Subject: Terminal rows for our control cabinets

Hello,

We build control cabinets and need a push-in feed-through terminal block that joins one wire from the left duct with two from the right. We fit 24 blocks to a 250 mm rail and use 100,000 such rows a year, so 2.4 million blocks. Please supply the rail too: EN 60715, TH 35-7.5, screwed to M5 holes on a 25 mm grid. Keep 45 mm of it free for an end cover and end clamps, which we order separately. A block may be 85 mm long across the rail and stand 65 mm above the mounting plate.

Wires are 0.5 to 10 mm², mostly 6 mm², stripped 12 mm. Ferrule collars measure up to 6.9 mm. Each clamp must accept the A5 gauge, 4.3 mm wide and 4.0 mm high. Solid and ferruled wires go in without a tool. A 0.8 x 4 mm screwdriver frees them with less than 45 N, and a 60 N push mustn't do damage. A 6 mm² wire must hold against 80 N.

Ratings are 41 A with at most 45 K rise, 720 A for one second, and 1000 V with 8 kV surge. That means 8 mm clearance and 12.5 mm creepage. Cabinet air runs from -25 to +55 °C. With the row's end covered we need IP20.

We also need a 2.3 mm test plug point and a place for a label at each end, and places for plug-in jumpers between neighbours; we order labels and jumpers separately. A block must stay on the rail under 5 N of lift, yet come out of a full row singly, with a screwdriver.

We can pay about €0.70 a block. The maker moulds and stamps connector parts. Its tools take four side slides at most, and its assembly line works with straight strokes, without welding.

Regards,
Purchasing, cabinet works

# The design

**Finding room for 24 poles**

The rail sets the first limit. Of 250 mm, 45 must stay free, so 24 blocks share 205 mm and the pitch can't exceed 8.54 mm. The widest thing that has to enter from the ends is the ferrule collar at 6.9 mm. I make the entry 6.95 wide and the pitch 8.2, which leaves side walls of (8.2 - 6.95) / 2 = 0.62 mm. Walls of 0.8 would need a pitch of 8.55 and leave only 44.8 mm free.

A housing closed on both sides is out for the same reason. The chamber needs 7.4 mm of depth and each wall about 0.8, so the pitch would be 9.0 and only 34 mm of rail would stay free. I leave one face open and let the next block's back close it. This also saves a cover on each of 2.4 million blocks, which the price wants. The cost is that the first block in a row lies bare until the end cover is on.

Two wires come from the right. Side by side along the rail they would nearly double the pitch. At one level, one behind the other, the outer clamp would block the inner wire. Directly above one another, the upper clamp would cover the place where a screwdriver reaches the lower one. So I repeat the lower clamp 15.4 mm higher and 11.9 mm further out. The lower release then comes up just inside the upper clamp. The block becomes 72.9 mm long and its top stands 59 mm above the plate.

**Clamping in metal**

The wire slides under a copper shelf, and a slanted spring tongue presses it up. If the spring leaned on the housing, warm polyamide would creep and the grip would fade. Instead the spring's heel hooks over a lug on the same copper bar, so the clamping force closes in metal. A pull on the wire drags the slanted tongue tighter, and its edge, bevelled to 60°, bites.

One bar joins all three shelves, because the line can't weld. It is tinned copper, 1.4 mm thick and 7 mm wide. Brass has about a quarter of the conductivity and would run too hot at this section. From the middle the bar forms a U, a shelf on each side, and on the right a riser to the third shelf. The sections to watch are:

- shelves: 4.4 x 1.4 = 6.2 mm²
- floor at the jumper openings: (7 - 2.4) x 1.4 = 6.4 mm²
- uprights at the lugs: (7 - 2.1) x 1.4 = 6.9 mm²

All exceed the 6 mm² wire. A fault gives 720 / 6.16 = 117 A/mm² in the shelf against 120 in the wire. A 0.3 mm ridge across each shelf gathers the pressure on the wire. The uprights stop the wire ends. The outer ends of the left and upper shelves turn up and lean under the test holes.

The bar is pierced, notched and lanced from strip of its own width and bent on a multi-slide. That asks for one thickness and inner radii no tighter than 1.15 mm.

One spring design serves all three places, so one tool makes 7.2 million a year. It is stainless 301 strip, 0.4 mm thick, stress relieved after bending. The loop has an inner radius of 2 mm and the other bends 1.8, since the hard strip cracks if bent much tighter. The support leg narrows from 6.4 to 2.8 mm so that it shares the bending with the loop. I estimate 12 N on a 6 mm² wire and 6 N on 0.5 mm².

**Opening it with a screwdriver**

A button slides in a shaft above each clamp. It is a fork: its legs pass either side of the 4.4 mm shelf with a gap of 4.6, which also lets the 4.3 mm gauge through. They stand on the spring's shoulder, beside the 4.2 mm tongue. The tongue moves about 1.8 times as far as the button, so 2.4 mm of stroke gives 4.3 mm. The bar gives way by 0.1 to 0.2 in its channel, and about 4.1 remains.

The head then lands on two ledges in the shaft, which keeps the spring from being overbent. The ledges offer about 7 mm² together, so even 60 N presses with only some 8 MPa. The buttons are glass-filled polyamide because their legs are under 1 mm thick. The spring lifts the button until a barb on the front leg meets the top of a window in the housing. A key at one back corner keeps a button from going in turned round. The left button is the mirror image of the right one.

**The housing and its grip on the rail**

The housing is unfilled flame-retardant PA6. Glass would make it stiffer, but I expect a strain of about 3% in the latch as it passes the rail's lip, and a filled grade would break.

It is injection moulded, and the tool parts at the open face. The four slides go to four directions: the left entry, the two right entries together, everything that opens upward, and the openings under the latch. Pockets from both faces core out the thick places. The entries have no draft across their width, since draft would thin the 0.62 mm walls further.

A rigid hook takes the right lip. On the left, the latch hangs on a 0.8 mm outer leg and a 0.7 mm arm. Its foot carries a stiff catch that reaches 1.2 mm under the lip. In front of the catch, the arm's nose wedges the lip so that the block doesn't rattle. A rib dips into the rail's trough and keeps a sideways pull on the wires from spreading the latch. A screwdriver pocket opens the latch, and the flat back lets one block swing out between its neighbours.

The rail is 1 mm steel, punched, roll formed and zinc plated, with nine slots 5.3 mm wide at 25 mm pitch.

**Putting it together**

The housing lies open face up. The three springs are squeezed onto the bar's lugs, and a gripper presses the group straight in; a chamfer guides the springs. The buttons are pushed in from the top until they snap. Nothing in a block is bought in, screwed or welded. The fitter screws down the rail first, then hooks each block under the right lip and swings it down.

**Checking against the brief**

- Row: met. 24 x 8.2 = 196.8 mm, so 53.2 mm stays free.
- Envelope: met, at 72.9 mm long and 59 mm high against 85 and 65.
- Rail profile and M5 grid: met. The rail is 35 mm wide and 7.5 mm high, and its 5.3 mm slots take M5 screws every 25 mm.
- A5 gauge: to be tested. I expect 4.05 mm at the tightest clamp against 4.0, which is little margin.
- Wire range and tool-free entry: to be tested.
- Ferrule collar: to be tested. The entry is nominally 6.95 mm wide, which leaves only 0.05 mm for moulding spread.
- 12 mm strip: met. It is 12.4 mm from the wire stop to where the entry narrows.
- Release below 45 N: to be tested; I estimate 32 N.
- 60 N push: to be tested, though the ledges are lightly loaded.
- 80 N pull: to be tested, and the weakest point. I estimate that the pull tightens the clamp to 63 N. With friction of 0.3 on the shelf, the edge must hold like a friction of 1.0: 63 x 1.3 = 82 N.
- 41 A, 45 K rise, 720 A and the air temperatures: to be tested. I estimate a loss of 1.3 W a block.
- Clearance: met to the rail. The bar's underside lies 17.8 - 7.5 = 10.3 mm above the lips, so the gap is at least that, against 8 mm. Between poles it is to be measured round the 0.8 mm back wall.
- Creepage: to be measured. The 10.3 mm of height isn't enough alone; the path also relies on the sideways distance to the lips and on the ribs and pockets under the bar.
- 8 kV surge: to be tested.
- IP20: to be tested with the end cover on.
- Places for labels and jumpers: met, with a marker groove at each end and two jumper openings in each bar, 2.3 x 2.4 mm. Whether the labels and jumpers ordered separately fit them must be checked on their drawings.
- Test points: to be tested. There is a hole at each end, but at its narrowest it is 2.36 mm for the 2.3 mm plug.
- 5 N of lift: to be tested. The latch may be strained to 4.7% on the widest rails, so the mouldings must be moisture conditioned.
- Removing one block: to be tested. The flat back leaves the way out free, but the latch needs a trial by hand. The row must be dead first, since the gap bares the next block's bar.
- Four slides, straight strokes, no welding: met.
- €0.70: not costed. The single moulding without a cover, the common spring and the bar's full-width strip all serve it.

design.py (build123d, millimetres) builds the pieces and their assembly, and ends with product, the parts list, where each made piece names the folder of its shop programs. Its other words: bodies: what moves as one, the first standing still; joins: how the copies of a body hold; joints: a tree, each at 0 in the pose drawn; flexible: thin and springy; stops: copies that meet at the end of a range; springs: their two ends; order: each copy with the way it comes from, and how far; show: about six seconds of the product at work; stands: false if it is held, hung or bolted down; mounted: what a wall, door or bench holds; yearly: how many are made in a year; spec: the ratings, loads, sizes and flows of such a product; tools: tool points with their payload.

FILE: design.py
"""A row of push-in twin feed-through terminal blocks, 6 mm2, 1000 V, 41 A, on a top-hat rail."""
from functools import cache
from math import cos, radians, sin, tan

from build123d import *


# y runs along the rail, from a block's open face to its back. An outline is a list of corners (x, z) or (x, z, radius);
# a strip is a list of flats (length) and bends (angle), each with the lanes (from y, to y) that are metal.
BLOCKS, PITCH = 24, 8.2
MID = PITCH / 2
LEFT_X, RIGHT_X, FOOT_Z, DECK_Z = -30.5, 42.4, 1.5, 43.6
DRAFT, FILLET, WALL = 0.5, 0.3, 0.85

# The three clamps are alike; their sizes are given for the lower right one
STEP_X, STEP_Z = 11.9, 15.4
LEFT, LOWER, UPPER = CLAMPS = [(-1, 0, 0), (1, 0, 0), (1, STEP_X, STEP_Z)]  # side, shift out, shift up
TOP_Z = DECK_Z + STEP_Z


def at(clamp, points):
    """An outline of the lower right clamp, moved to another."""
    side, out, up = clamp
    return [(side * (x + out), z + up, *r) for x, z, *r in points]


def box(x0, x1, z0, z1):
    return [(x0, z0), (x1, z0), (x1, z1), (x0, z1)]


# Rail: EN 60715, TH 35-7.5, at the standard's sizes
RAIL_W, RAIL_TROUGH, RAIL_H, RAIL_T, RAIL_R = 35, 27, 7.5, 1, 0.8
RAIL_L = 250  # leaves room for the fitter's end cover and two end clamps
FIXING_SLOT, FIXING_PITCH = (15, 5.3), 25
FIXINGS = range(FIXING_PITCH, RAIL_L, FIXING_PITCH)
RAIL_HALF = [(kind, size, [(0, RAIL_L)]) for kind, size in [
    ("flat", RAIL_TROUGH / 2 - RAIL_T - RAIL_R), ("bend", 90), ("flat", RAIL_H - 2 * (RAIL_T + RAIL_R)), ("bend", -90),
    ("flat", (RAIL_W - RAIL_TROUGH) / 2 - RAIL_R)]]

# Current bar, from the middle of its U outward; where the current runs, it has more copper than the 6 mm2 wire
BAR_T, BAR_W = 1.4, 7
BAR_R = 1.15  # as tight as the copper bends
SEAT_Y = 7.4  # face of the housing's back wall, flush with the buttons' guides
UPRIGHT_X, FLOOR_Z, SHELF_Z = 7.5, 18.5, 33  # middle of the strip
SHELF_W, PROBE_W = 4.4, 2.8  # the buttons' forks pass the shelves, and each tip leans under a test hole
RIDGE_SLOPE, RIDGE_START = 10, 1.4  # a ridge across each shelf gathers the pressure on the wire
BRIDGE_X, BRIDGE_HOLE = 2.4, (2.3, 2.4)  # openings for plug-in bridges
LUG_W, LUG_L, LUG_Z = 2.1, 1.4, 23.9  # lanced lugs carry the springs' heels
CORNER = BAR_R + BAR_T / 2
LANCE_L = radians(90) * (BAR_R + 0.38 * BAR_T) + LUG_L  # the opening that a lug leaves
RIDGE_L = RIDGE_START + 2 * BAR_T * cos(radians(RIDGE_SLOPE)) + 4 * CORNER * sin(radians(RIDGE_SLOPE))
FULL, RAMP, PROBE = ([(y, SEAT_Y)] for y in (SEAT_Y - BAR_W, MID - SHELF_W / 2, SEAT_Y - PROBE_W))
SHELF, LUG = ([(MID - w / 2, MID + w / 2)] for w in (SHELF_W, LUG_W))
RIDGE = [("flat", RIDGE_START, SHELF), ("bend", -RIDGE_SLOPE, SHELF), ("flat", BAR_T, SHELF), ("bend", 2 * RIDGE_SLOPE, SHELF),
         ("flat", BAR_T, SHELF), ("bend", -RIDGE_SLOPE, SHELF)]
BAR_U = [("flat", UPRIGHT_X - CORNER, FULL), ("bend", 90, FULL), ("flat", SHELF_Z - FLOOR_Z - 2 * CORNER, FULL), ("bend", -90, FULL)]
BAR_RISER = [*RIDGE, ("flat", STEP_X - 2 * CORNER - RIDGE_L, SHELF), ("bend", 90, SHELF), ("flat", STEP_Z - 2 * CORNER, FULL), ("bend", -90, FULL)]
BAR_TIP = [*RIDGE, ("flat", 3.1, SHELF), ("bend", 45, SHELF), ("flat", 1.5, RAMP), ("bend", 75, PROBE), ("flat", 1.5, PROBE)]
BAR_LUG = [("bend", -90, LUG), ("flat", LUG_L, LUG)]

# Clamping spring, from its loop outward; it presses with 2.4 N when empty, 6 N on 0.5 mm2 and 12 N on 6 mm2
SPRING_T, SPRING_W = 0.4, 6.4
SPRING_R = 1.8  # the hard strip cracks if bent much tighter
LOOP_X, LOOP_Z, LOOP_R, SPRING_TILT = 20.6, 22.2, 2, 30
TONGUE_W, WAIST_W, EYE_W, TAPER_L = 4.2, 2.8, LUG_W + 0.4, 5
TAPER = [(0, SPRING_W / 2), (-1, 2.1), (-TAPER_L, WAIST_W / 2)]  # the support leg narrows so far that it shares the bending with the loop
TAPER += [(x, -y) for x, y in TAPER[::-1]]
WIDE, WAIST, TONGUE = ([(-w / 2, w / 2)] for w in (SPRING_W, WAIST_W, TONGUE_W))
EYE = [(-SPRING_W / 2, -EYE_W / 2), (EYE_W / 2, SPRING_W / 2)]
LOOP = [("bend", 180, WIDE)]
SUPPORT_LEG = [("flat", TAPER_L, WAIST), ("bend", 40, WAIST), ("flat", 1.3, WAIST), ("flat", 1, WIDE), ("bend", -100, EYE), ("flat", 1, WIDE)]
CLAMP_LEG = [("flat", 2.3, WIDE), ("bend", -35, WIDE), ("flat", 1.9, WIDE), ("bend", 65, WIDE), ("flat", 0.9, WIDE)]  # it ends in a level shoulder
CLAMP_TONGUE = [("bend", -60, TONGUE), ("flat", 2.2, TONGUE)]  # its edge presses the wire under the ridge
BEVEL = 60  # angle of that edge, which bites into the wire and so locks it against a pull
HEEL, SHOULDER = (9.2, 24.7), (15.5, 29.1)  # where the bar's lug and the button bear on it
PRELOAD = 3  # degrees that the loop is squeezed with no wire in

# Button, about the middle of its head's underside
BUTTON_X, BUTTON_Z, BUTTON_L, BUTTON_W = 13.5, 38.8, 8.5, 6.5
HEAD_H, KEY_L, KEY_W = DECK_Z - BUTTON_Z, 1.1, 1
LEG_H, LEG_X, LOBE_H, LOBE_X = 9.6, -3.95, 0.6, -0.8
FORK_GAP, HOLLOW, HOLLOW_H = SHELF_W + 0.2, (5.4, 3.4), 2.2
BARB_L, BARB_H, BARB_TAPER = 6, 8.8, 1
BARB = [(-BARB_L / 2, 0.6), (-BARB_L / 2, -0.35), (0, -0.5, 12), (BARB_L / 2, -0.35), (BARB_L / 2, 0.6)]  # crowned as the wall bows over it
GROOVE_W, GROOVE_PITCH, GROOVE_TOP = 1, 2.2, 1.3
SLOT_W, SLOT_H, SLOT_TAPER, CONE_D, CONE_H = 1.2, 1, 5, 2.9, 1.4  # for a 0.8 x 4 blade or a point
STROKE = 2.4  # takes about 32 N and opens the clamp by 4.1, for 10 mm2 and the A5 gauge of IEC 60947-1

# Housing: the foot, for the EN 60715 rails; its slots open at 15 degrees, as the lips of TH 35-15 are bevelled
HOOK_X, RECESS, CATCH_Z = RAIL_W / 2, 35.3, RAIL_H - RAIL_T - 0.15
HOOK = [(9.6, RAIL_H), (9.8, RAIL_H + 0.2), (14, RAIL_H + 0.2), (16, RAIL_H), (HOOK_X, RAIL_H), (HOOK_X, CATCH_Z),
        (16.1, CATCH_Z - 0.4, 0.2), (16.3, 4.3, 4), (17.8, 1, 1.9)]

# Housing: the latch swings on its outer leg and on an arm at the open face, whose nose wedges the lip, so that the foot grips the rail
LATCH_X, LATCH_Z, ARM_X, ARM_Z = -27, 14, HOOK_X - RECESS, 11  # faces and roots of the leg and the arm
LATCH_T, ARM_T, NOSE_X = 0.8, 0.7, -17  # thin and short enough to spring over the lip
GRIP, WEDGE = 0.2, 25  # the lip bends the nose aside by so much, on a face of this slope
NOSE = [(x, RAIL_H - RAIL_T + (GRIP - RAIL_W / 2 - x) * tan(radians(WEDGE)), 0.3) for x in (NOSE_X, ARM_X)]
ARM = [(-20.6, 1.55), (-17.9, 1.55, 1.8), (NOSE_X, 4.4, 3), *NOSE, (ARM_X, 8, 4), (-17, ARM_Z, 0.5), (-16, ARM_Z), (-17.4, ARM_Z + 0.5), (-18.7, ARM_Z),
       (-17 - ARM_T, ARM_Z, 0.5), (ARM_X - ARM_T, 8.1, 4.7), (ARM_X - ARM_T, 6, 0.8), (-17.6, 4.8, 0.6), (-18.5, 2.3, 1), (-20.2, 2.3, 0.6), (-20.2, 3.2), (-20.6, 3.2)]
ARM_W, SLIT_W, CATCH_X = 4.4, 1.2, -16.3  # behind the arm and a slit, a stiff catch on the latch's foot holds the block
CATCH = [(-17.9, FOOT_Z, 1.8), (CATCH_X, 5), (CATCH_X, CATCH_Z - 0.4, 0.2), (ARM_X, CATCH_Z, 0.5), (-19.6, 5)]
LATCH = [(LATCH_X, LATCH_Z, 0.9), (LATCH_X, 3, 0.7), (-29, 3, 0.7), (-28.7, 5.2, 0.5), (LEFT_X, 5.2, 0.7), (LEFT_X, FOOT_Z, 0.8), *CATCH, (LATCH_X + LATCH_T, 5, 0.9),
         (LATCH_X + LATCH_T, LATCH_Z, 0.9), (-19.9, LATCH_Z, 1.1), (-19.8, 10.7, 0.3), (-15.8, 10.7, 0.4), (-16.4, RAIL_H, 0.4)]
LATCH_CORES = [((4.4, SLIT_W), (-17.8, ARM_W + SLIT_W / 2, 7)), ((4, 3), (-23.35, 3.5, 3.6))]  # from below, the slit and an opening in the foot: section and top
RIB_Y, STOP_RIB = 3, [(10.8, 8), (11, 6.6, 0.3), (12.5, 6.6, 0.2), (12.9, 8)]  # in the rail's trough, it keeps a pull on the wires off the latch

# Housing: the shoulders, whose marker grooves face up and out at 45 degrees
MARKER_X, MARKER_Z, NIB_Y = 23.6, 37.2, 6.6


def marker(half):
    """The lower and the upper half of a shoulder, from corners about the middle of its groove."""
    return [(MARKER_X + x, MARKER_Z + z, *r) for x, z, *r in half[::-1]], [(MARKER_X + z, MARKER_Z + x, *r) for x, z, *r in half]


MARKER = sum(marker([(2.2, -2.2), (2.9, -1.5), (2.6, -1.2), (4.3, -1.2), (4.8, -1.6), (5.3, -1.1), (6.4, -2.1, 0.4)]), [])
SIDE_GROOVES = marker([(3.8, -1), (4.7, -2.1), (5.8, -1)])  # they end at a nib
BODY = [*LATCH, *HOOK, (RIGHT_X, 10.7, 2), (RIGHT_X, 16, 3), (38.8, 33, 70), *at(UPPER, MARKER), (18.5, TOP_Z, 0.8), (15.9, DECK_Z, 2.6),
        *at(LEFT, MARKER)[::-1], (-27.5, 26.3, 25), (LEFT_X - 0.5, LATCH_Z, 1.6)]

# Housing: the chambers and the bar's channel, open from the front to the back wall
GAP_IN, GAP_OUT, LEDGE_Z, ROOF_Z = UPRIGHT_X - BAR_T / 2 - 0.15, UPRIGHT_X + BAR_T / 2 + 0.2, SHELF_Z - BAR_T / 2 - 0.3, SHELF_Z + BAR_T / 2 + 0.2
WINDOW_IN, WINDOW_OUT = BUTTON_X - BARB_L / 2 - 0.2, BUTTON_X + BARB_L / 2 + 0.2
HUMP = [(13.1, 21.4), (13.1, 22.1, 0.4), (14.5, 22.3, 1), (16.7, 21, 0.3), (16.7, 20.6)]  # low enough for the spring's leg to flex
CHAMBER = [(GAP_IN, 21), (GAP_OUT, 21), (GAP_OUT, 22.6, 0.4), (9.3, 22.6, 0.4), (9.3, 21.4, 0.2), *HUMP,
           (19.7, 19.6, 2.5), (23.2, 19.6, 2.5), (23.2, 23.9, 2.5), (19.6, 26, 1.5), (18.1, 29.3),
           (WINDOW_OUT, 29.3), (WINDOW_OUT, BUTTON_Z, 0.2), (WINDOW_IN, BUTTON_Z, 0.2), (WINDOW_IN, ROOF_Z), (GAP_IN, ROOF_Z, 2.6)]
LEAD_IN = [(12.6, 23), (19.3, 19.3, 2.8), (23.5, 19.3, 2.8), (23.5, 24.1, 2.8), (19.8, 26.2, 1.2), (18.3, 29.5), (12.6, 29.5)]  # a chamfer guides the spring in
TIP_ROOM = [(BUTTON_X, LEDGE_Z), (18.9, LEDGE_Z), (21.8, 34, 0.8), (21.8, 38.1), (21.1, 38.3), (20.2, 39.2), (18.8, 39.2, 0.2), (18.8, ROOF_Z, 0.9), (BUTTON_X, ROOF_Z)]
RISER_ROOM = [(BUTTON_X, LEDGE_Z), (GAP_OUT + STEP_X, LEDGE_Z, 0.2), *at(UPPER, [(GAP_OUT, 22), (GAP_IN, 22)]), (GAP_IN + STEP_X, ROOF_Z, 0.9), (BUTTON_X, ROOF_Z)]
U_HALF = [(GAP_IN, 19.9, 0.3), (GAP_IN, 22), (GAP_OUT, 22), (GAP_OUT, FLOOR_Z - BAR_T / 2 - 0.1, 2.2)]
BOSS, BOSS_Y = [(16.5, 23.6, 0.7), (22.2, 19.2, 1.4), (22.2, 23.6, 1.4)], 0.4
BOSS_HOLE = [(18.9, 22.8, 0.3), (21.4, 20.8, 0.6), (21.4, 22.8, 0.6)]

# Housing: what opens to the ends and to the top
# An entry takes the collar of a 6 mm2 DIN 46228-4 ferrule, 6.9 at most, until the 12 mm sleeve nears the bar's upright
ENTRY_W = 6.95  # all the way in, as draft would leave side walls too thin to fill
FUNNEL = [(16.5, 4.4, 27.6, 33.2), (19, 4.5, 27.5, 33.3), (20.6, ENTRY_W, 26.5, 34.2), (46, ENTRY_W, 20.7, 34.6)]  # x, width, floor, roof
FUNNEL_R = 1.1
SKY_Z = TOP_Z + 4  # the shafts' cores end above the block
GUIDE_Z, GUIDE_PLAY = 29, 0.05  # at the guides' lower end; their draft adds to it
STOP_L, STOP_W = 1, FORK_GAP - 0.5  # two ledges between a button's legs end its stroke
TEST_X, TEST_Y = 19.8, SEAT_Y - PROBE_W / 2
TEST_HOLE = [(0, 36.5), (1.18, 36.5), (1.25, DECK_Z - 0.2), (1.4, DECK_Z), (1.6, SKY_Z), (0, SKY_Z)]  # for a 2.3 test plug
BRIDGE_Z, NOTCH_Z, FLUTE, NOTCH = 34.8, 33.6, (9, 3), (2.4, 2.6)
BRIDGE_HALF = [(4, BRIDGE_Z), (4.1, DECK_Z - 1.5), (4.7, DECK_Z + 0.1), (5, SKY_Z)]
CHANNEL_X, CHANNEL, CHANNEL_Z, WELL_Z = 2.25, (3.1, 6.6, 1), 19.8, 14.3  # for the bridges' pins

# Housing: pockets, as outline, depth from the open face and depth from the back
SOLE_Z, FOOT_TOP, BEAM_Z, BEAM_TOP, BASE_Z = 8.5, 10.8, 11.8, 16.6, 17.7  # faces of the three long ribs
POST_X = 21.7
POCKETS = [
    *[(at(clamp, points), *depths) for clamp in (LEFT, LOWER) for points, *depths in [
        ([(4.8, 40), (8, 40), (8, 42.7), (5.3, 42.7), (4.8, 41.4)], 5.3, 0),  # four beside the bridge shaft
        ([(4.8, 32.3), (6, 32.3), (6.1, 34, 1.5), (8, 34.8), (8, 38.8), (4.8, 38.8)], 5.3, 0),
        (box(4.8, 6, 27.8, 31.2), 3.5, 3.5),
        (box(4.8, 6, 21, 26.7), 3.5, 3.5),
        ([(9.3, BASE_Z), (15, BASE_Z), (16, 17.3), (22.4, 17.3), (23, BASE_Z), (28.6, BASE_Z), (27.4, 23.8), (24.2, 24.4),
          (24.2, 18.7, 3.4), (18.9, 18.7, 4), (15, 20.5), (9.3, 20.5)], 3.7, 3.3)]],  # round the spring's cradle
    *[(at(clamp, [(18.8, 31.2), (18.8, 30.2), (20.7, 26), (20.7, 31.2)]), 1.2, 0) for clamp in CLAMPS],  # beside the throats
    *[(at(clamp, [(22.6, 34), (25.3, 34), (22.6, 36.7)]), 2, 0) for clamp in (LEFT, UPPER)],  # under the marker grooves
    ([(-18.9, 38.5), (-18.9, 42.7), (-20.4, 42.7), (-20, 41.7), (-21, 40.6), (-19.7, 39.7), (-19.9, 38.5)], 3.5, 0),  # over the left tip
    (box(-0.45, 0.45, 21, 33.7), 0.4, 0),  # between the bridge channels
    ([(18.9, 50), (20, 50), (20, 58.2), (19.2, 58.2), (18.9, 55.5)], 5.3, 0),  # two in the tower
    (box(30.8, 32.4, 57.5, 58.2), 1.2, 0),
    ([(21.2, 34), (30.9, 34), (26.8, 35.9), (21.2, 35.9)], 1.5, 0),  # two between the right entries
    ([(34.3, 34), (38.9, 34), (39.1, 39.3), (36.2, 39.9), (36.2, 35.6, 3)], 3.5, 3.5),
    ([(28.7, 23.6), (29.9, BASE_Z), (40.9, BASE_Z), (40.1, 21.6)], 3.7, 3.3),  # two in the overhang
    ([(POST_X + 1, 3.9), (41.5, 11.4), (41.5, 14), (38.4, 14, 1.9), (38.4, BEAM_TOP), (POST_X + 1, BEAM_TOP)], 3.2, 3.8),
    ([(-18.8, BEAM_Z), (POST_X, BEAM_Z), (POST_X, BEAM_TOP), (-26.4, BEAM_TOP), (-26.4, 15), (-18.8, 15, 2)], 1.9, 0),  # four under the bar
    ([(-18.8, BEAM_Z), (POST_X, BEAM_Z), (POST_X, BEAM_TOP), (4.6, BEAM_TOP), (4.6, 12.9), (-9.3, 12.9), (-9.3, BEAM_TOP), (-18.8, BEAM_TOP)], 0, 5.1),
    (box(-26.3, -19.6, 15.1, 16.5), 3.7, 3.3),
    (box(-8.3, -4.8, 13.7, 16.4), 4.5, 2.5),
    ([(-15.2, SOLE_Z), (-7.9, SOLE_Z), (-7.9, FOOT_TOP), (-14.3, FOOT_TOP)], 1.8, 5.2),  # three in the foot
    (box(-4.7, 6, SOLE_Z, FOOT_TOP), 1.8, 5.2),
    ([(9.1, SOLE_Z), (18.6, SOLE_Z, 1.2), (18.6, 5.7, 0.8), (17.1, 5.2), (18.3, 2.2, 1.2), (POST_X, 3.5), (POST_X, FOOT_TOP), (9.1, FOOT_TOP)], 1.8, 5.2),
    (box(-25.7, -21, 2.2, 4.1), 3, 2),  # in the latch
    ([(-20.1, 1), (-15.5, 1), (-16.2, RAIL_H), (-15.7, ARM_Z - 0.1, 0.4), (-20.1, ARM_Z - 0.1)], ARM_W, 0)]  # round its arm
WINDOWS = [box(-7, -5.6, SOLE_Z, FOOT_TOP), box(6.9, 8.3, SOLE_Z, FOOT_TOP)]
FOOT_HOLE = (20, 9.2, 2.6)

# Housing: pads, most of them in pockets, as outline, y of the root and y of the face
PADS = [
    (ARM, ARM_W, 0), (STOP_RIB, RIB_Y, PITCH),  # on the foot
    (box(17.2, 20.8, LEDGE_Z - 0.5, SHELF_Z + CORNER - 0.1), SEAT_Y + 0.1, MID + SHELF_W / 2 + 0.2),  # carries the bar's riser against the upper button's push
    ([(-4.6, 17), (-4.3, 13.3, 1.2), (4.3, 13.3, 1.2), (4.6, 17)], 2.5, 1.3),  # round the bridges' wells
    *[(at(clamp, box(20.6, 21.5, 17, 19)), 4, 2) for clamp in (LEFT, LOWER)],  # struts under the cradles
    *[(at(clamp, box(4.5, 5.3, 32, 43)), 5.6, 2) for clamp in (LEFT, LOWER)]]  # behind the bridge shaft's flutes
WELL_CORE = [(-0.6, 13.9), (0.6, 13.9), (0.4, 16.4), (-0.4, 16.4)]
COVER_HOLES = [(-28.3, 16, 2, 0.35, 7.4), (40.3, 16, 2, 0.35, 7.4), (31.7, 56.2, 1.5, 0.1, 4)]  # for an end cover's pegs: x, z, diameter, chamfer, depth of the core
COVER_DEPTH = 2.2


def outline(points, radius=0):
    """A face through the corners, each rounded by its own radius or else by this one."""
    with BuildSketch() as face:
        with BuildLine():
            FilletPolyline([p[:2] for p in points], radius=[(*p, radius)[2] for p in points], close=True)
        make_face()
    return face.sketch


def oblong(length, width, radius=FILLET):
    return outline(box(-length / 2, length / 2, -width / 2, width / 2), radius)


def disc(x, y, diameter):
    with BuildSketch() as face, Locations((x, y)):
        Circle(diameter / 2)
    return face.sketch


def keyed(play=0):
    """A button's head from above, with its key at the back."""
    x, y, key = BUTTON_L / 2 + play, BUTTON_W / 2 + play, BUTTON_W / 2 - KEY_W - play
    return outline([(-x, -y), (x, -y), (x, y), (-x - KEY_L, y), (-x - KEY_L, key), (-x, key, 0)], FILLET + play)


def drafted(section, plane, depth, angle=DRAFT):
    """A section drawn from the plane, narrowing on its way."""
    with BuildPart() as body:
        with BuildSketch(plane):
            add(section)
        extrude(amount=depth, dir=plane.z_dir)
        draft(body.faces().filter_by(plane, reverse=True), plane, angle if depth > 0 else -angle)
    return body.part


def across(section, start, end):
    """A section (x, z) that narrows from one y to another."""
    return drafted(section, Plane.XZ.offset(-start), start - end)


def shaft(section, x, floor, top=SKY_Z):
    """A section (x, y) in the middle of the block that widens from its floor upward."""
    return drafted(section, Plane((x, MID, floor)), top - floor, -DRAFT)


def placed(clamp, shape):
    """A shape of the lower right clamp, moved to another."""
    side, out, up = clamp
    return Pos(out, 0, up) * shape if side > 0 else shape.mirror(Plane.YZ)


def strip(steps, start, heading, thickness, radius):
    """A bent strip whose middle leaves start (x, z) along heading."""
    with BuildPart() as body:
        for kind, size, lanes in steps:
            way = Vector(1, 0).rotate(Axis.Z, heading)
            with BuildLine(mode=Mode.PRIVATE):
                line = JernArc(start, way, radius + thickness / 2, size) if kind == "bend" else Line(start, Vector(start) + way * size)
            for y0, y1 in lanes:
                with BuildSketch(Plane.XZ.offset(-y0)):
                    trace(line, thickness)
                extrude(amount=y1 - y0, dir=(0, 1, 0))
            start, heading = line @ 1, heading + size * (kind == "bend")
    return body.part


@cache
def funnels(wall=0):
    """The three wire entries; with a wall, the jackets round them."""
    with BuildPart() as funnel:
        for x, width, floor, roof in FUNNEL:
            with BuildSketch(Plane.YZ.offset(x)), Locations((MID, (floor + roof) / 2)):
                RectangleRounded(width + 2 * wall, roof - floor + 2 * wall, FUNNEL_R + wall)
        loft(ruled=True)
    return [placed(clamp, funnel.part) for clamp in CLAMPS]


@cache
def shafts():
    """All that opens to the top: the buttons' guides, the test holes and the bridge shaft."""
    stop_z = BUTTON_Z - STROKE
    with BuildSketch() as round_stops:
        add(oblong(BUTTON_L + 2 * GUIDE_PLAY, BUTTON_W + 2 * GUIDE_PLAY, FILLET + GUIDE_PLAY))
        with GridLocations(BUTTON_L, 0, 2, 1):
            Rectangle(2 * STOP_L, STOP_W, mode=Mode.SUBTRACT)
    with BuildPart() as guide:
        add(shaft(round_stops.sketch, BUTTON_X, GUIDE_Z, stop_z))
        add(shaft(keyed(GUIDE_PLAY + (stop_z - GUIDE_Z) * tan(radians(DRAFT))), BUTTON_X, stop_z))
    with BuildPart() as test_hole:
        with BuildSketch(Plane.XZ):
            add(outline(TEST_HOLE))
        revolve(axis=Axis.Z)
    with BuildPart() as cores:
        with BuildSketch(Plane.XZ.offset(1)):
            add(outline(BRIDGE_HALF + at(LEFT, BRIDGE_HALF)[::-1]))
        extrude(amount=PITCH + 2, dir=(0, 1, 0))
        add(shaft(oblong(*FLUTE), 0, BRIDGE_Z))
        add(shaft(oblong(*NOTCH), 0, NOTCH_Z))
        for side in (-1, 1):
            add(shaft(oblong(*CHANNEL), side * CHANNEL_X, CHANNEL_Z))
            add(shaft(oblong(*BRIDGE_HOLE), side * BRIDGE_X, WELL_Z, BRIDGE_Z))
        add([placed(clamp, guide.part) for clamp in CLAMPS])
        add([placed(clamp, Pos(TEST_X, TEST_Y) * test_hole.part) for clamp in (LEFT, UPPER)])
    return cores.part


def latch_cores():
    """All that opens downward."""
    return [drafted(oblong(*section, 0), Plane(top), -ARM_Z, -DRAFT) for section, top in LATCH_CORES]


@cache
def front_cores():
    """All that opens to the open face."""
    with BuildSketch() as rooms:
        add(outline(U_HALF + at(LEFT, U_HALF)[::-1]))
        add(outline(RISER_ROOM))
        add([outline(at(clamp, CHAMBER)) for clamp in CLAMPS])
        add([outline(at(clamp, TIP_ROOM)) for clamp in (LEFT, UPPER)])
    with BuildPart() as cores:
        add([across(outline(points, FILLET), 0, depth) for points, depth, _ in POCKETS if depth])
        add(funnels(WALL), mode=Mode.SUBTRACT)
        add(across(rooms.sketch, 0, SEAT_Y))
        add([placed(clamp, drafted(outline(LEAD_IN), Plane.XZ, -1.2, 25)) for clamp in CLAMPS])
        add([across(outline(at(clamp, groove)), 0, NIB_Y) for clamp in (LEFT, UPPER) for groove in SIDE_GROOVES])
        add(across(outline(WELL_CORE, FILLET), 0, MID))
        for x, z, d, sink, depth in COVER_HOLES:
            add(drafted(disc(x, z, d + 2 * sink), Plane.XZ, -2 * sink, 45))
            add(across(disc(x, z, d), 0, COVER_DEPTH))
            add(across(disc(x, z, d - 0.5), 0, depth))
    return cores.part


def make_housing():
    with BuildPart() as boss:
        add(across(outline(BOSS), SEAT_Y + 0.1, BOSS_Y))
        chamfer(boss.faces().sort_by(Axis.Y)[0].edges(), 0.2)
        add(across(outline(BOSS_HOLE), 0, MID), mode=Mode.SUBTRACT)
    with BuildPart() as back_cores:
        add([across(outline(points, FILLET), PITCH, PITCH - depth) for points, _, depth in POCKETS if depth])
        add(funnels(WALL), mode=Mode.SUBTRACT)
    with BuildPart() as housing:
        add(across(outline(BODY), 0, PITCH))
        add(front_cores(), mode=Mode.SUBTRACT)
        add(back_cores.part, mode=Mode.SUBTRACT)
        add([across(outline(points, FILLET), PITCH, 0) for points in WINDOWS], mode=Mode.SUBTRACT)
        add(across(disc(*FOOT_HOLE), PITCH, 0), mode=Mode.SUBTRACT)
        add([across(outline(points), root, face) for points, root, face in PADS])
        add(across(outline(WELL_CORE, FILLET), 0, MID), mode=Mode.SUBTRACT)
        add([placed(clamp, boss.part) for clamp in CLAMPS])
        add(shafts(), mode=Mode.SUBTRACT)
        add(funnels(), mode=Mode.SUBTRACT)
        add(latch_cores(), mode=Mode.SUBTRACT)
    return housing.part


def make_bar():
    lug = strip(BAR_LUG, (UPRIGHT_X, LUG_Z - CORNER), 90, BAR_T, BAR_R)  # lanced from the upright and bent toward the spring
    with BuildPart() as bar:
        add(strip(BAR_U + BAR_RISER + BAR_TIP, (0, FLOOR_Z), 0, BAR_T, BAR_R))
        add(placed(LEFT, strip(BAR_U + BAR_TIP, (0, FLOOR_Z), 0, BAR_T, BAR_R)))
        with Locations((-BRIDGE_X, MID, FLOOR_Z), (BRIDGE_X, MID, FLOOR_Z)):
            Box(*BRIDGE_HOLE, BAR_T, mode=Mode.SUBTRACT)
        with Locations([seat(clamp, 0, UPRIGHT_X, LUG_Z - CORNER + LANCE_L / 2) for clamp in CLAMPS]):
            Box(BAR_T, LUG_W, LANCE_L, mode=Mode.SUBTRACT)
        add([placed(clamp, lug) for clamp in CLAMPS])
    return bar.part


def make_spring():
    """About the middle of its loop, with both legs toward -x."""
    middle = LOOP_R + SPRING_T / 2
    with BuildPart() as spring:
        add(strip(CLAMP_LEG + CLAMP_TONGUE, (0, middle), 180, SPRING_T, SPRING_R))
        tip = spring.faces().sort_by(Axis.Z)[-1]
        split(bisect_by=Plane(tip.edges().sort_by(Axis.Z)[-1].center(), z_dir=tip.normal_at().rotate(Axis.Y, BEVEL - 90)), keep=Keep.BOTTOM)
        add(strip(LOOP, (0, -middle), 0, SPRING_T, LOOP_R))
        add(strip(SUPPORT_LEG, (0, -middle), 180, SPRING_T, SPRING_R))
        with BuildSketch(Plane.XY.offset(-middle)):
            add(outline(TAPER))
        extrude(amount=SPRING_T / 2, both=True)
    return spring.part


def make_right_button():
    front, low = -BUTTON_W / 2, -LEG_H - LOBE_H
    with BuildPart() as barb:  # three ribs that snap under the housing's front wall
        add(drafted(outline(BARB), Plane((0, front, 0)), -BARB_H, BARB_TAPER))
        chamfer(barb.faces().sort_by(Axis.Z)[0].edges(), 0.2)
        for side in (-1, 1):
            add(drafted(oblong(GROOVE_W, BUTTON_W, 0), Plane((side * GROOVE_PITCH / 2, front, -GROOVE_TOP)), -BARB_H, -DRAFT), mode=Mode.SUBTRACT)
    with BuildPart() as button:
        add(drafted(oblong(BUTTON_L, BUTTON_W), Plane.XY, low))
        add(drafted(oblong(2 * BUTTON_L, FORK_GAP, 0), Plane.XY, low, -DRAFT), mode=Mode.SUBTRACT)
        with BuildSketch(Plane.XZ):  # the fork's feet stand on the edges of the spring's shoulder
            add(outline([(LEG_X - 0.1, 0), (LEG_X, low + 1.4, 1), (LEG_X + 0.7, low, 0.6), (LOBE_X - 0.8, low, 0.5), (LOBE_X, -LEG_H, 0.5), (BUTTON_L, -LEG_H), (BUTTON_L, 0)]))
        extrude(amount=BUTTON_W, both=True, mode=Mode.INTERSECT)
        add(barb.part)
        add(drafted(keyed(), Plane.XY, HEAD_H))
        add(drafted(oblong(*HOLLOW), Plane.XY, HOLLOW_H), mode=Mode.SUBTRACT)
        add(drafted(oblong(SLOT_W, 2 * BUTTON_W, 0), Plane.XY.offset(HEAD_H), -SLOT_H, SLOT_TAPER), mode=Mode.SUBTRACT)
        with Locations((0, 0, HEAD_H - CONE_H / 2)):
            Cone(SLOT_W / 3, CONE_D / 2, CONE_H, mode=Mode.SUBTRACT)
    return button.part


def make_left_button():
    return make_right_button().mirror(Plane.YZ)


def make_rail():
    with BuildPart() as rail:
        add(strip(RAIL_HALF, (0, RAIL_T / 2), 0, RAIL_T, RAIL_R))
        mirror(about=Plane.YZ)
        with BuildSketch(), Locations([(0, y) for y in FIXINGS]):
            SlotOverall(*FIXING_SLOT, rotation=90)
        extrude(amount=RAIL_T, mode=Mode.SUBTRACT)
    return rail.part


def seat(clamp, block, x, z):
    """Where a place of the lower right clamp lies in a clamp of a block."""
    (x, z), = at(clamp, [(x, z)])
    return x, block * PITCH + MID, z


ROW = range(BLOCKS)
if __name__ == "__main__":
    rail, housing, bar, spring = make_rail(), make_housing(), make_bar(), make_spring()
    left_button, right_button = make_left_button(), make_right_button()
    assembly = Compound(children=[
        Location() * rail,  # Rail-1
        *[Pos(0, block * PITCH) * housing for block in ROW],  # Housing
        *[Pos(0, block * PITCH) * bar for block in ROW],  # Current bar
        *[Pos(seat(clamp, block, LOOP_X, LOOP_Z)) * Rot(Z=180 * (clamp == LEFT)) * Rot(Y=SPRING_TILT) * spring for block in ROW for clamp in CLAMPS],  # Clamping spring
        *[Pos(seat(LEFT, block, BUTTON_X, BUTTON_Z)) * left_button for block in ROW],  # Left button
        *[Pos(seat(clamp, block, BUTTON_X, BUTTON_Z)) * right_button for block in ROW for clamp in (LOWER, UPPER)],  # Right button
    ])

# Each clamp of the row: its name, block, place, button and spring
STATIONS = [(f"{name} {block + 1}", block, clamp, button, f"Clamping spring-{3 * block + k + 1}") for block in ROW for k, (name, clamp, button) in enumerate([
    ("left", LEFT, f"Left button-{block + 1}"), ("lower", LOWER, f"Right button-{2 * block + 1}"), ("upper", UPPER, f"Right button-{2 * block + 2}")])]


def block_steps(block):
    """A gripper holds the springs squeezed on the bar's lugs and pushes them in through the open face, and the buttons snap in from the top.
    The block is then hooked on the rail and swung down beside its neighbour."""
    own = [station for station in STATIONS if station[1] == block]
    springs = [{"put": [spring], "from": [clamp[0], 0, 0], "travel": 30} for _, _, clamp, _, spring in own]
    return [{"group": f"block {block + 1}", "steps": [
        {"put": [f"Housing-{block + 1}"]},
        {"group": f"contact {block + 1}", "steps": [{"put": [f"Current bar-{block + 1}"]}, *springs]},
        {"put": [f"@contact {block + 1}"], "from": [0, -1, 0], "travel": 12},
        {"put": [button for _, _, _, button, _ in own], "from": [0, 0, 1], "travel": 32}]},
        {"put": [f"@block {block + 1}"], "turn": {"at": [HOOK_X, 0, RAIL_H - RAIL_T], "axis": [0, 1, 0], "angle": 12}, "path": [[2.5, 0, 0], [0, 0, 65]]}]


product = {
    "name": "Push-in twin feed-through terminal blocks on a rail",
    "yearly": 100000,  # 2.4 million blocks, sold singly and here counted in rows
    "pieces": {
        "Rail": {"folder": "rail", "material": "steel DC01", "finish": "zinc steel"},
        "Housing": {"folder": "housing", "material": "PA6 V0", "finish": "#5aa85e plastic"},
        "Current bar": {"folder": "current_bar", "material": "copper ETP", "finish": "tin"},
        "Clamping spring": {"folder": "clamping_spring", "material": "stainless spring steel 301", "finish": "bronze", "flexible": True},  # bare steel, tinted by its stress relief
        "Left button": {"folder": "left_button", "material": "PA6-GF30 V0", "finish": "#ff7d19 plastic"},
        "Right button": {"folder": "right_button", "material": "PA6-GF30 V0", "finish": "#ff7d19 plastic"}},
    "bodies": {"frame": ["Rail-1"], **{f"button {name}": [button] for name, _, _, button, _ in STATIONS}},
    "joins": [*[[f"Housing-{block + 1}", "Rail-1", "snap"] for block in ROW], *[[button, f"Housing-{block + 1}", "snap"] for _, block, _, button, _ in STATIONS]],
    "joints": [{"name": name, "type": "slide", "on": "frame", "moves": f"button {name}", "at": seat(clamp, block, BUTTON_X, BUTTON_Z), "axis": [0, 0, -1], "range": [0, STROKE]}
               for name, block, clamp, _, _ in STATIONS],
    "stops": [{"joint": name, "at": end, "between": [button, f"Housing-{block + 1}"]} for name, block, _, button, _ in STATIONS for end in (0, STROKE)],
    # A heel bears on the bar's lug, and a button presses the shoulder; the tongue moves 1.8 times as far
    "springs": [{"copy": spring, "from": ["frame", seat(clamp, block, *HEEL)], "to": [f"button {name}", seat(clamp, block, *SHOULDER)]}
                for name, block, clamp, _, spring in STATIONS],
    "order": [{"put": ["Rail-1"]}, *[step for block in ROW[::-1] for step in block_steps(block)]],
    "show": [{"move": {name: to}, "seconds": 1} for name, *_ in STATIONS[:3] for to in (STROKE, 0)],
    "stands": False,
    "mounted": ["Rail-1"],  # the fitter's screws hold and earth it on the cabinet's plate
    "spec": {"size": [RIGHT_X - LEFT_X, RAIL_L, TOP_Z], "mates": [["Housing-1", "DIN foot"], ["Rail-1", "DIN rail"]],
             "swap": {"pull": [0, 0, 1], "grip": "Housing-1", "release": "latch", "live": False, "tools": True},  # each block swings out of the closed row by itself
             "volts": 1000, "amps": 41, "hz": 50, "ka": 0.72, "bil_kv": 8, "watts_lost": 1.3,  # of one block
             "ip": 20,  # only with an end cover, which is sold apart: here the first bar lies bare
             "loads": [{"on": "Left button-1", "newtons": 60, "way": [0, 0, -1]}, {"on": "Housing-1", "newtons": 5, "way": [0, 0, 1]}]},
}
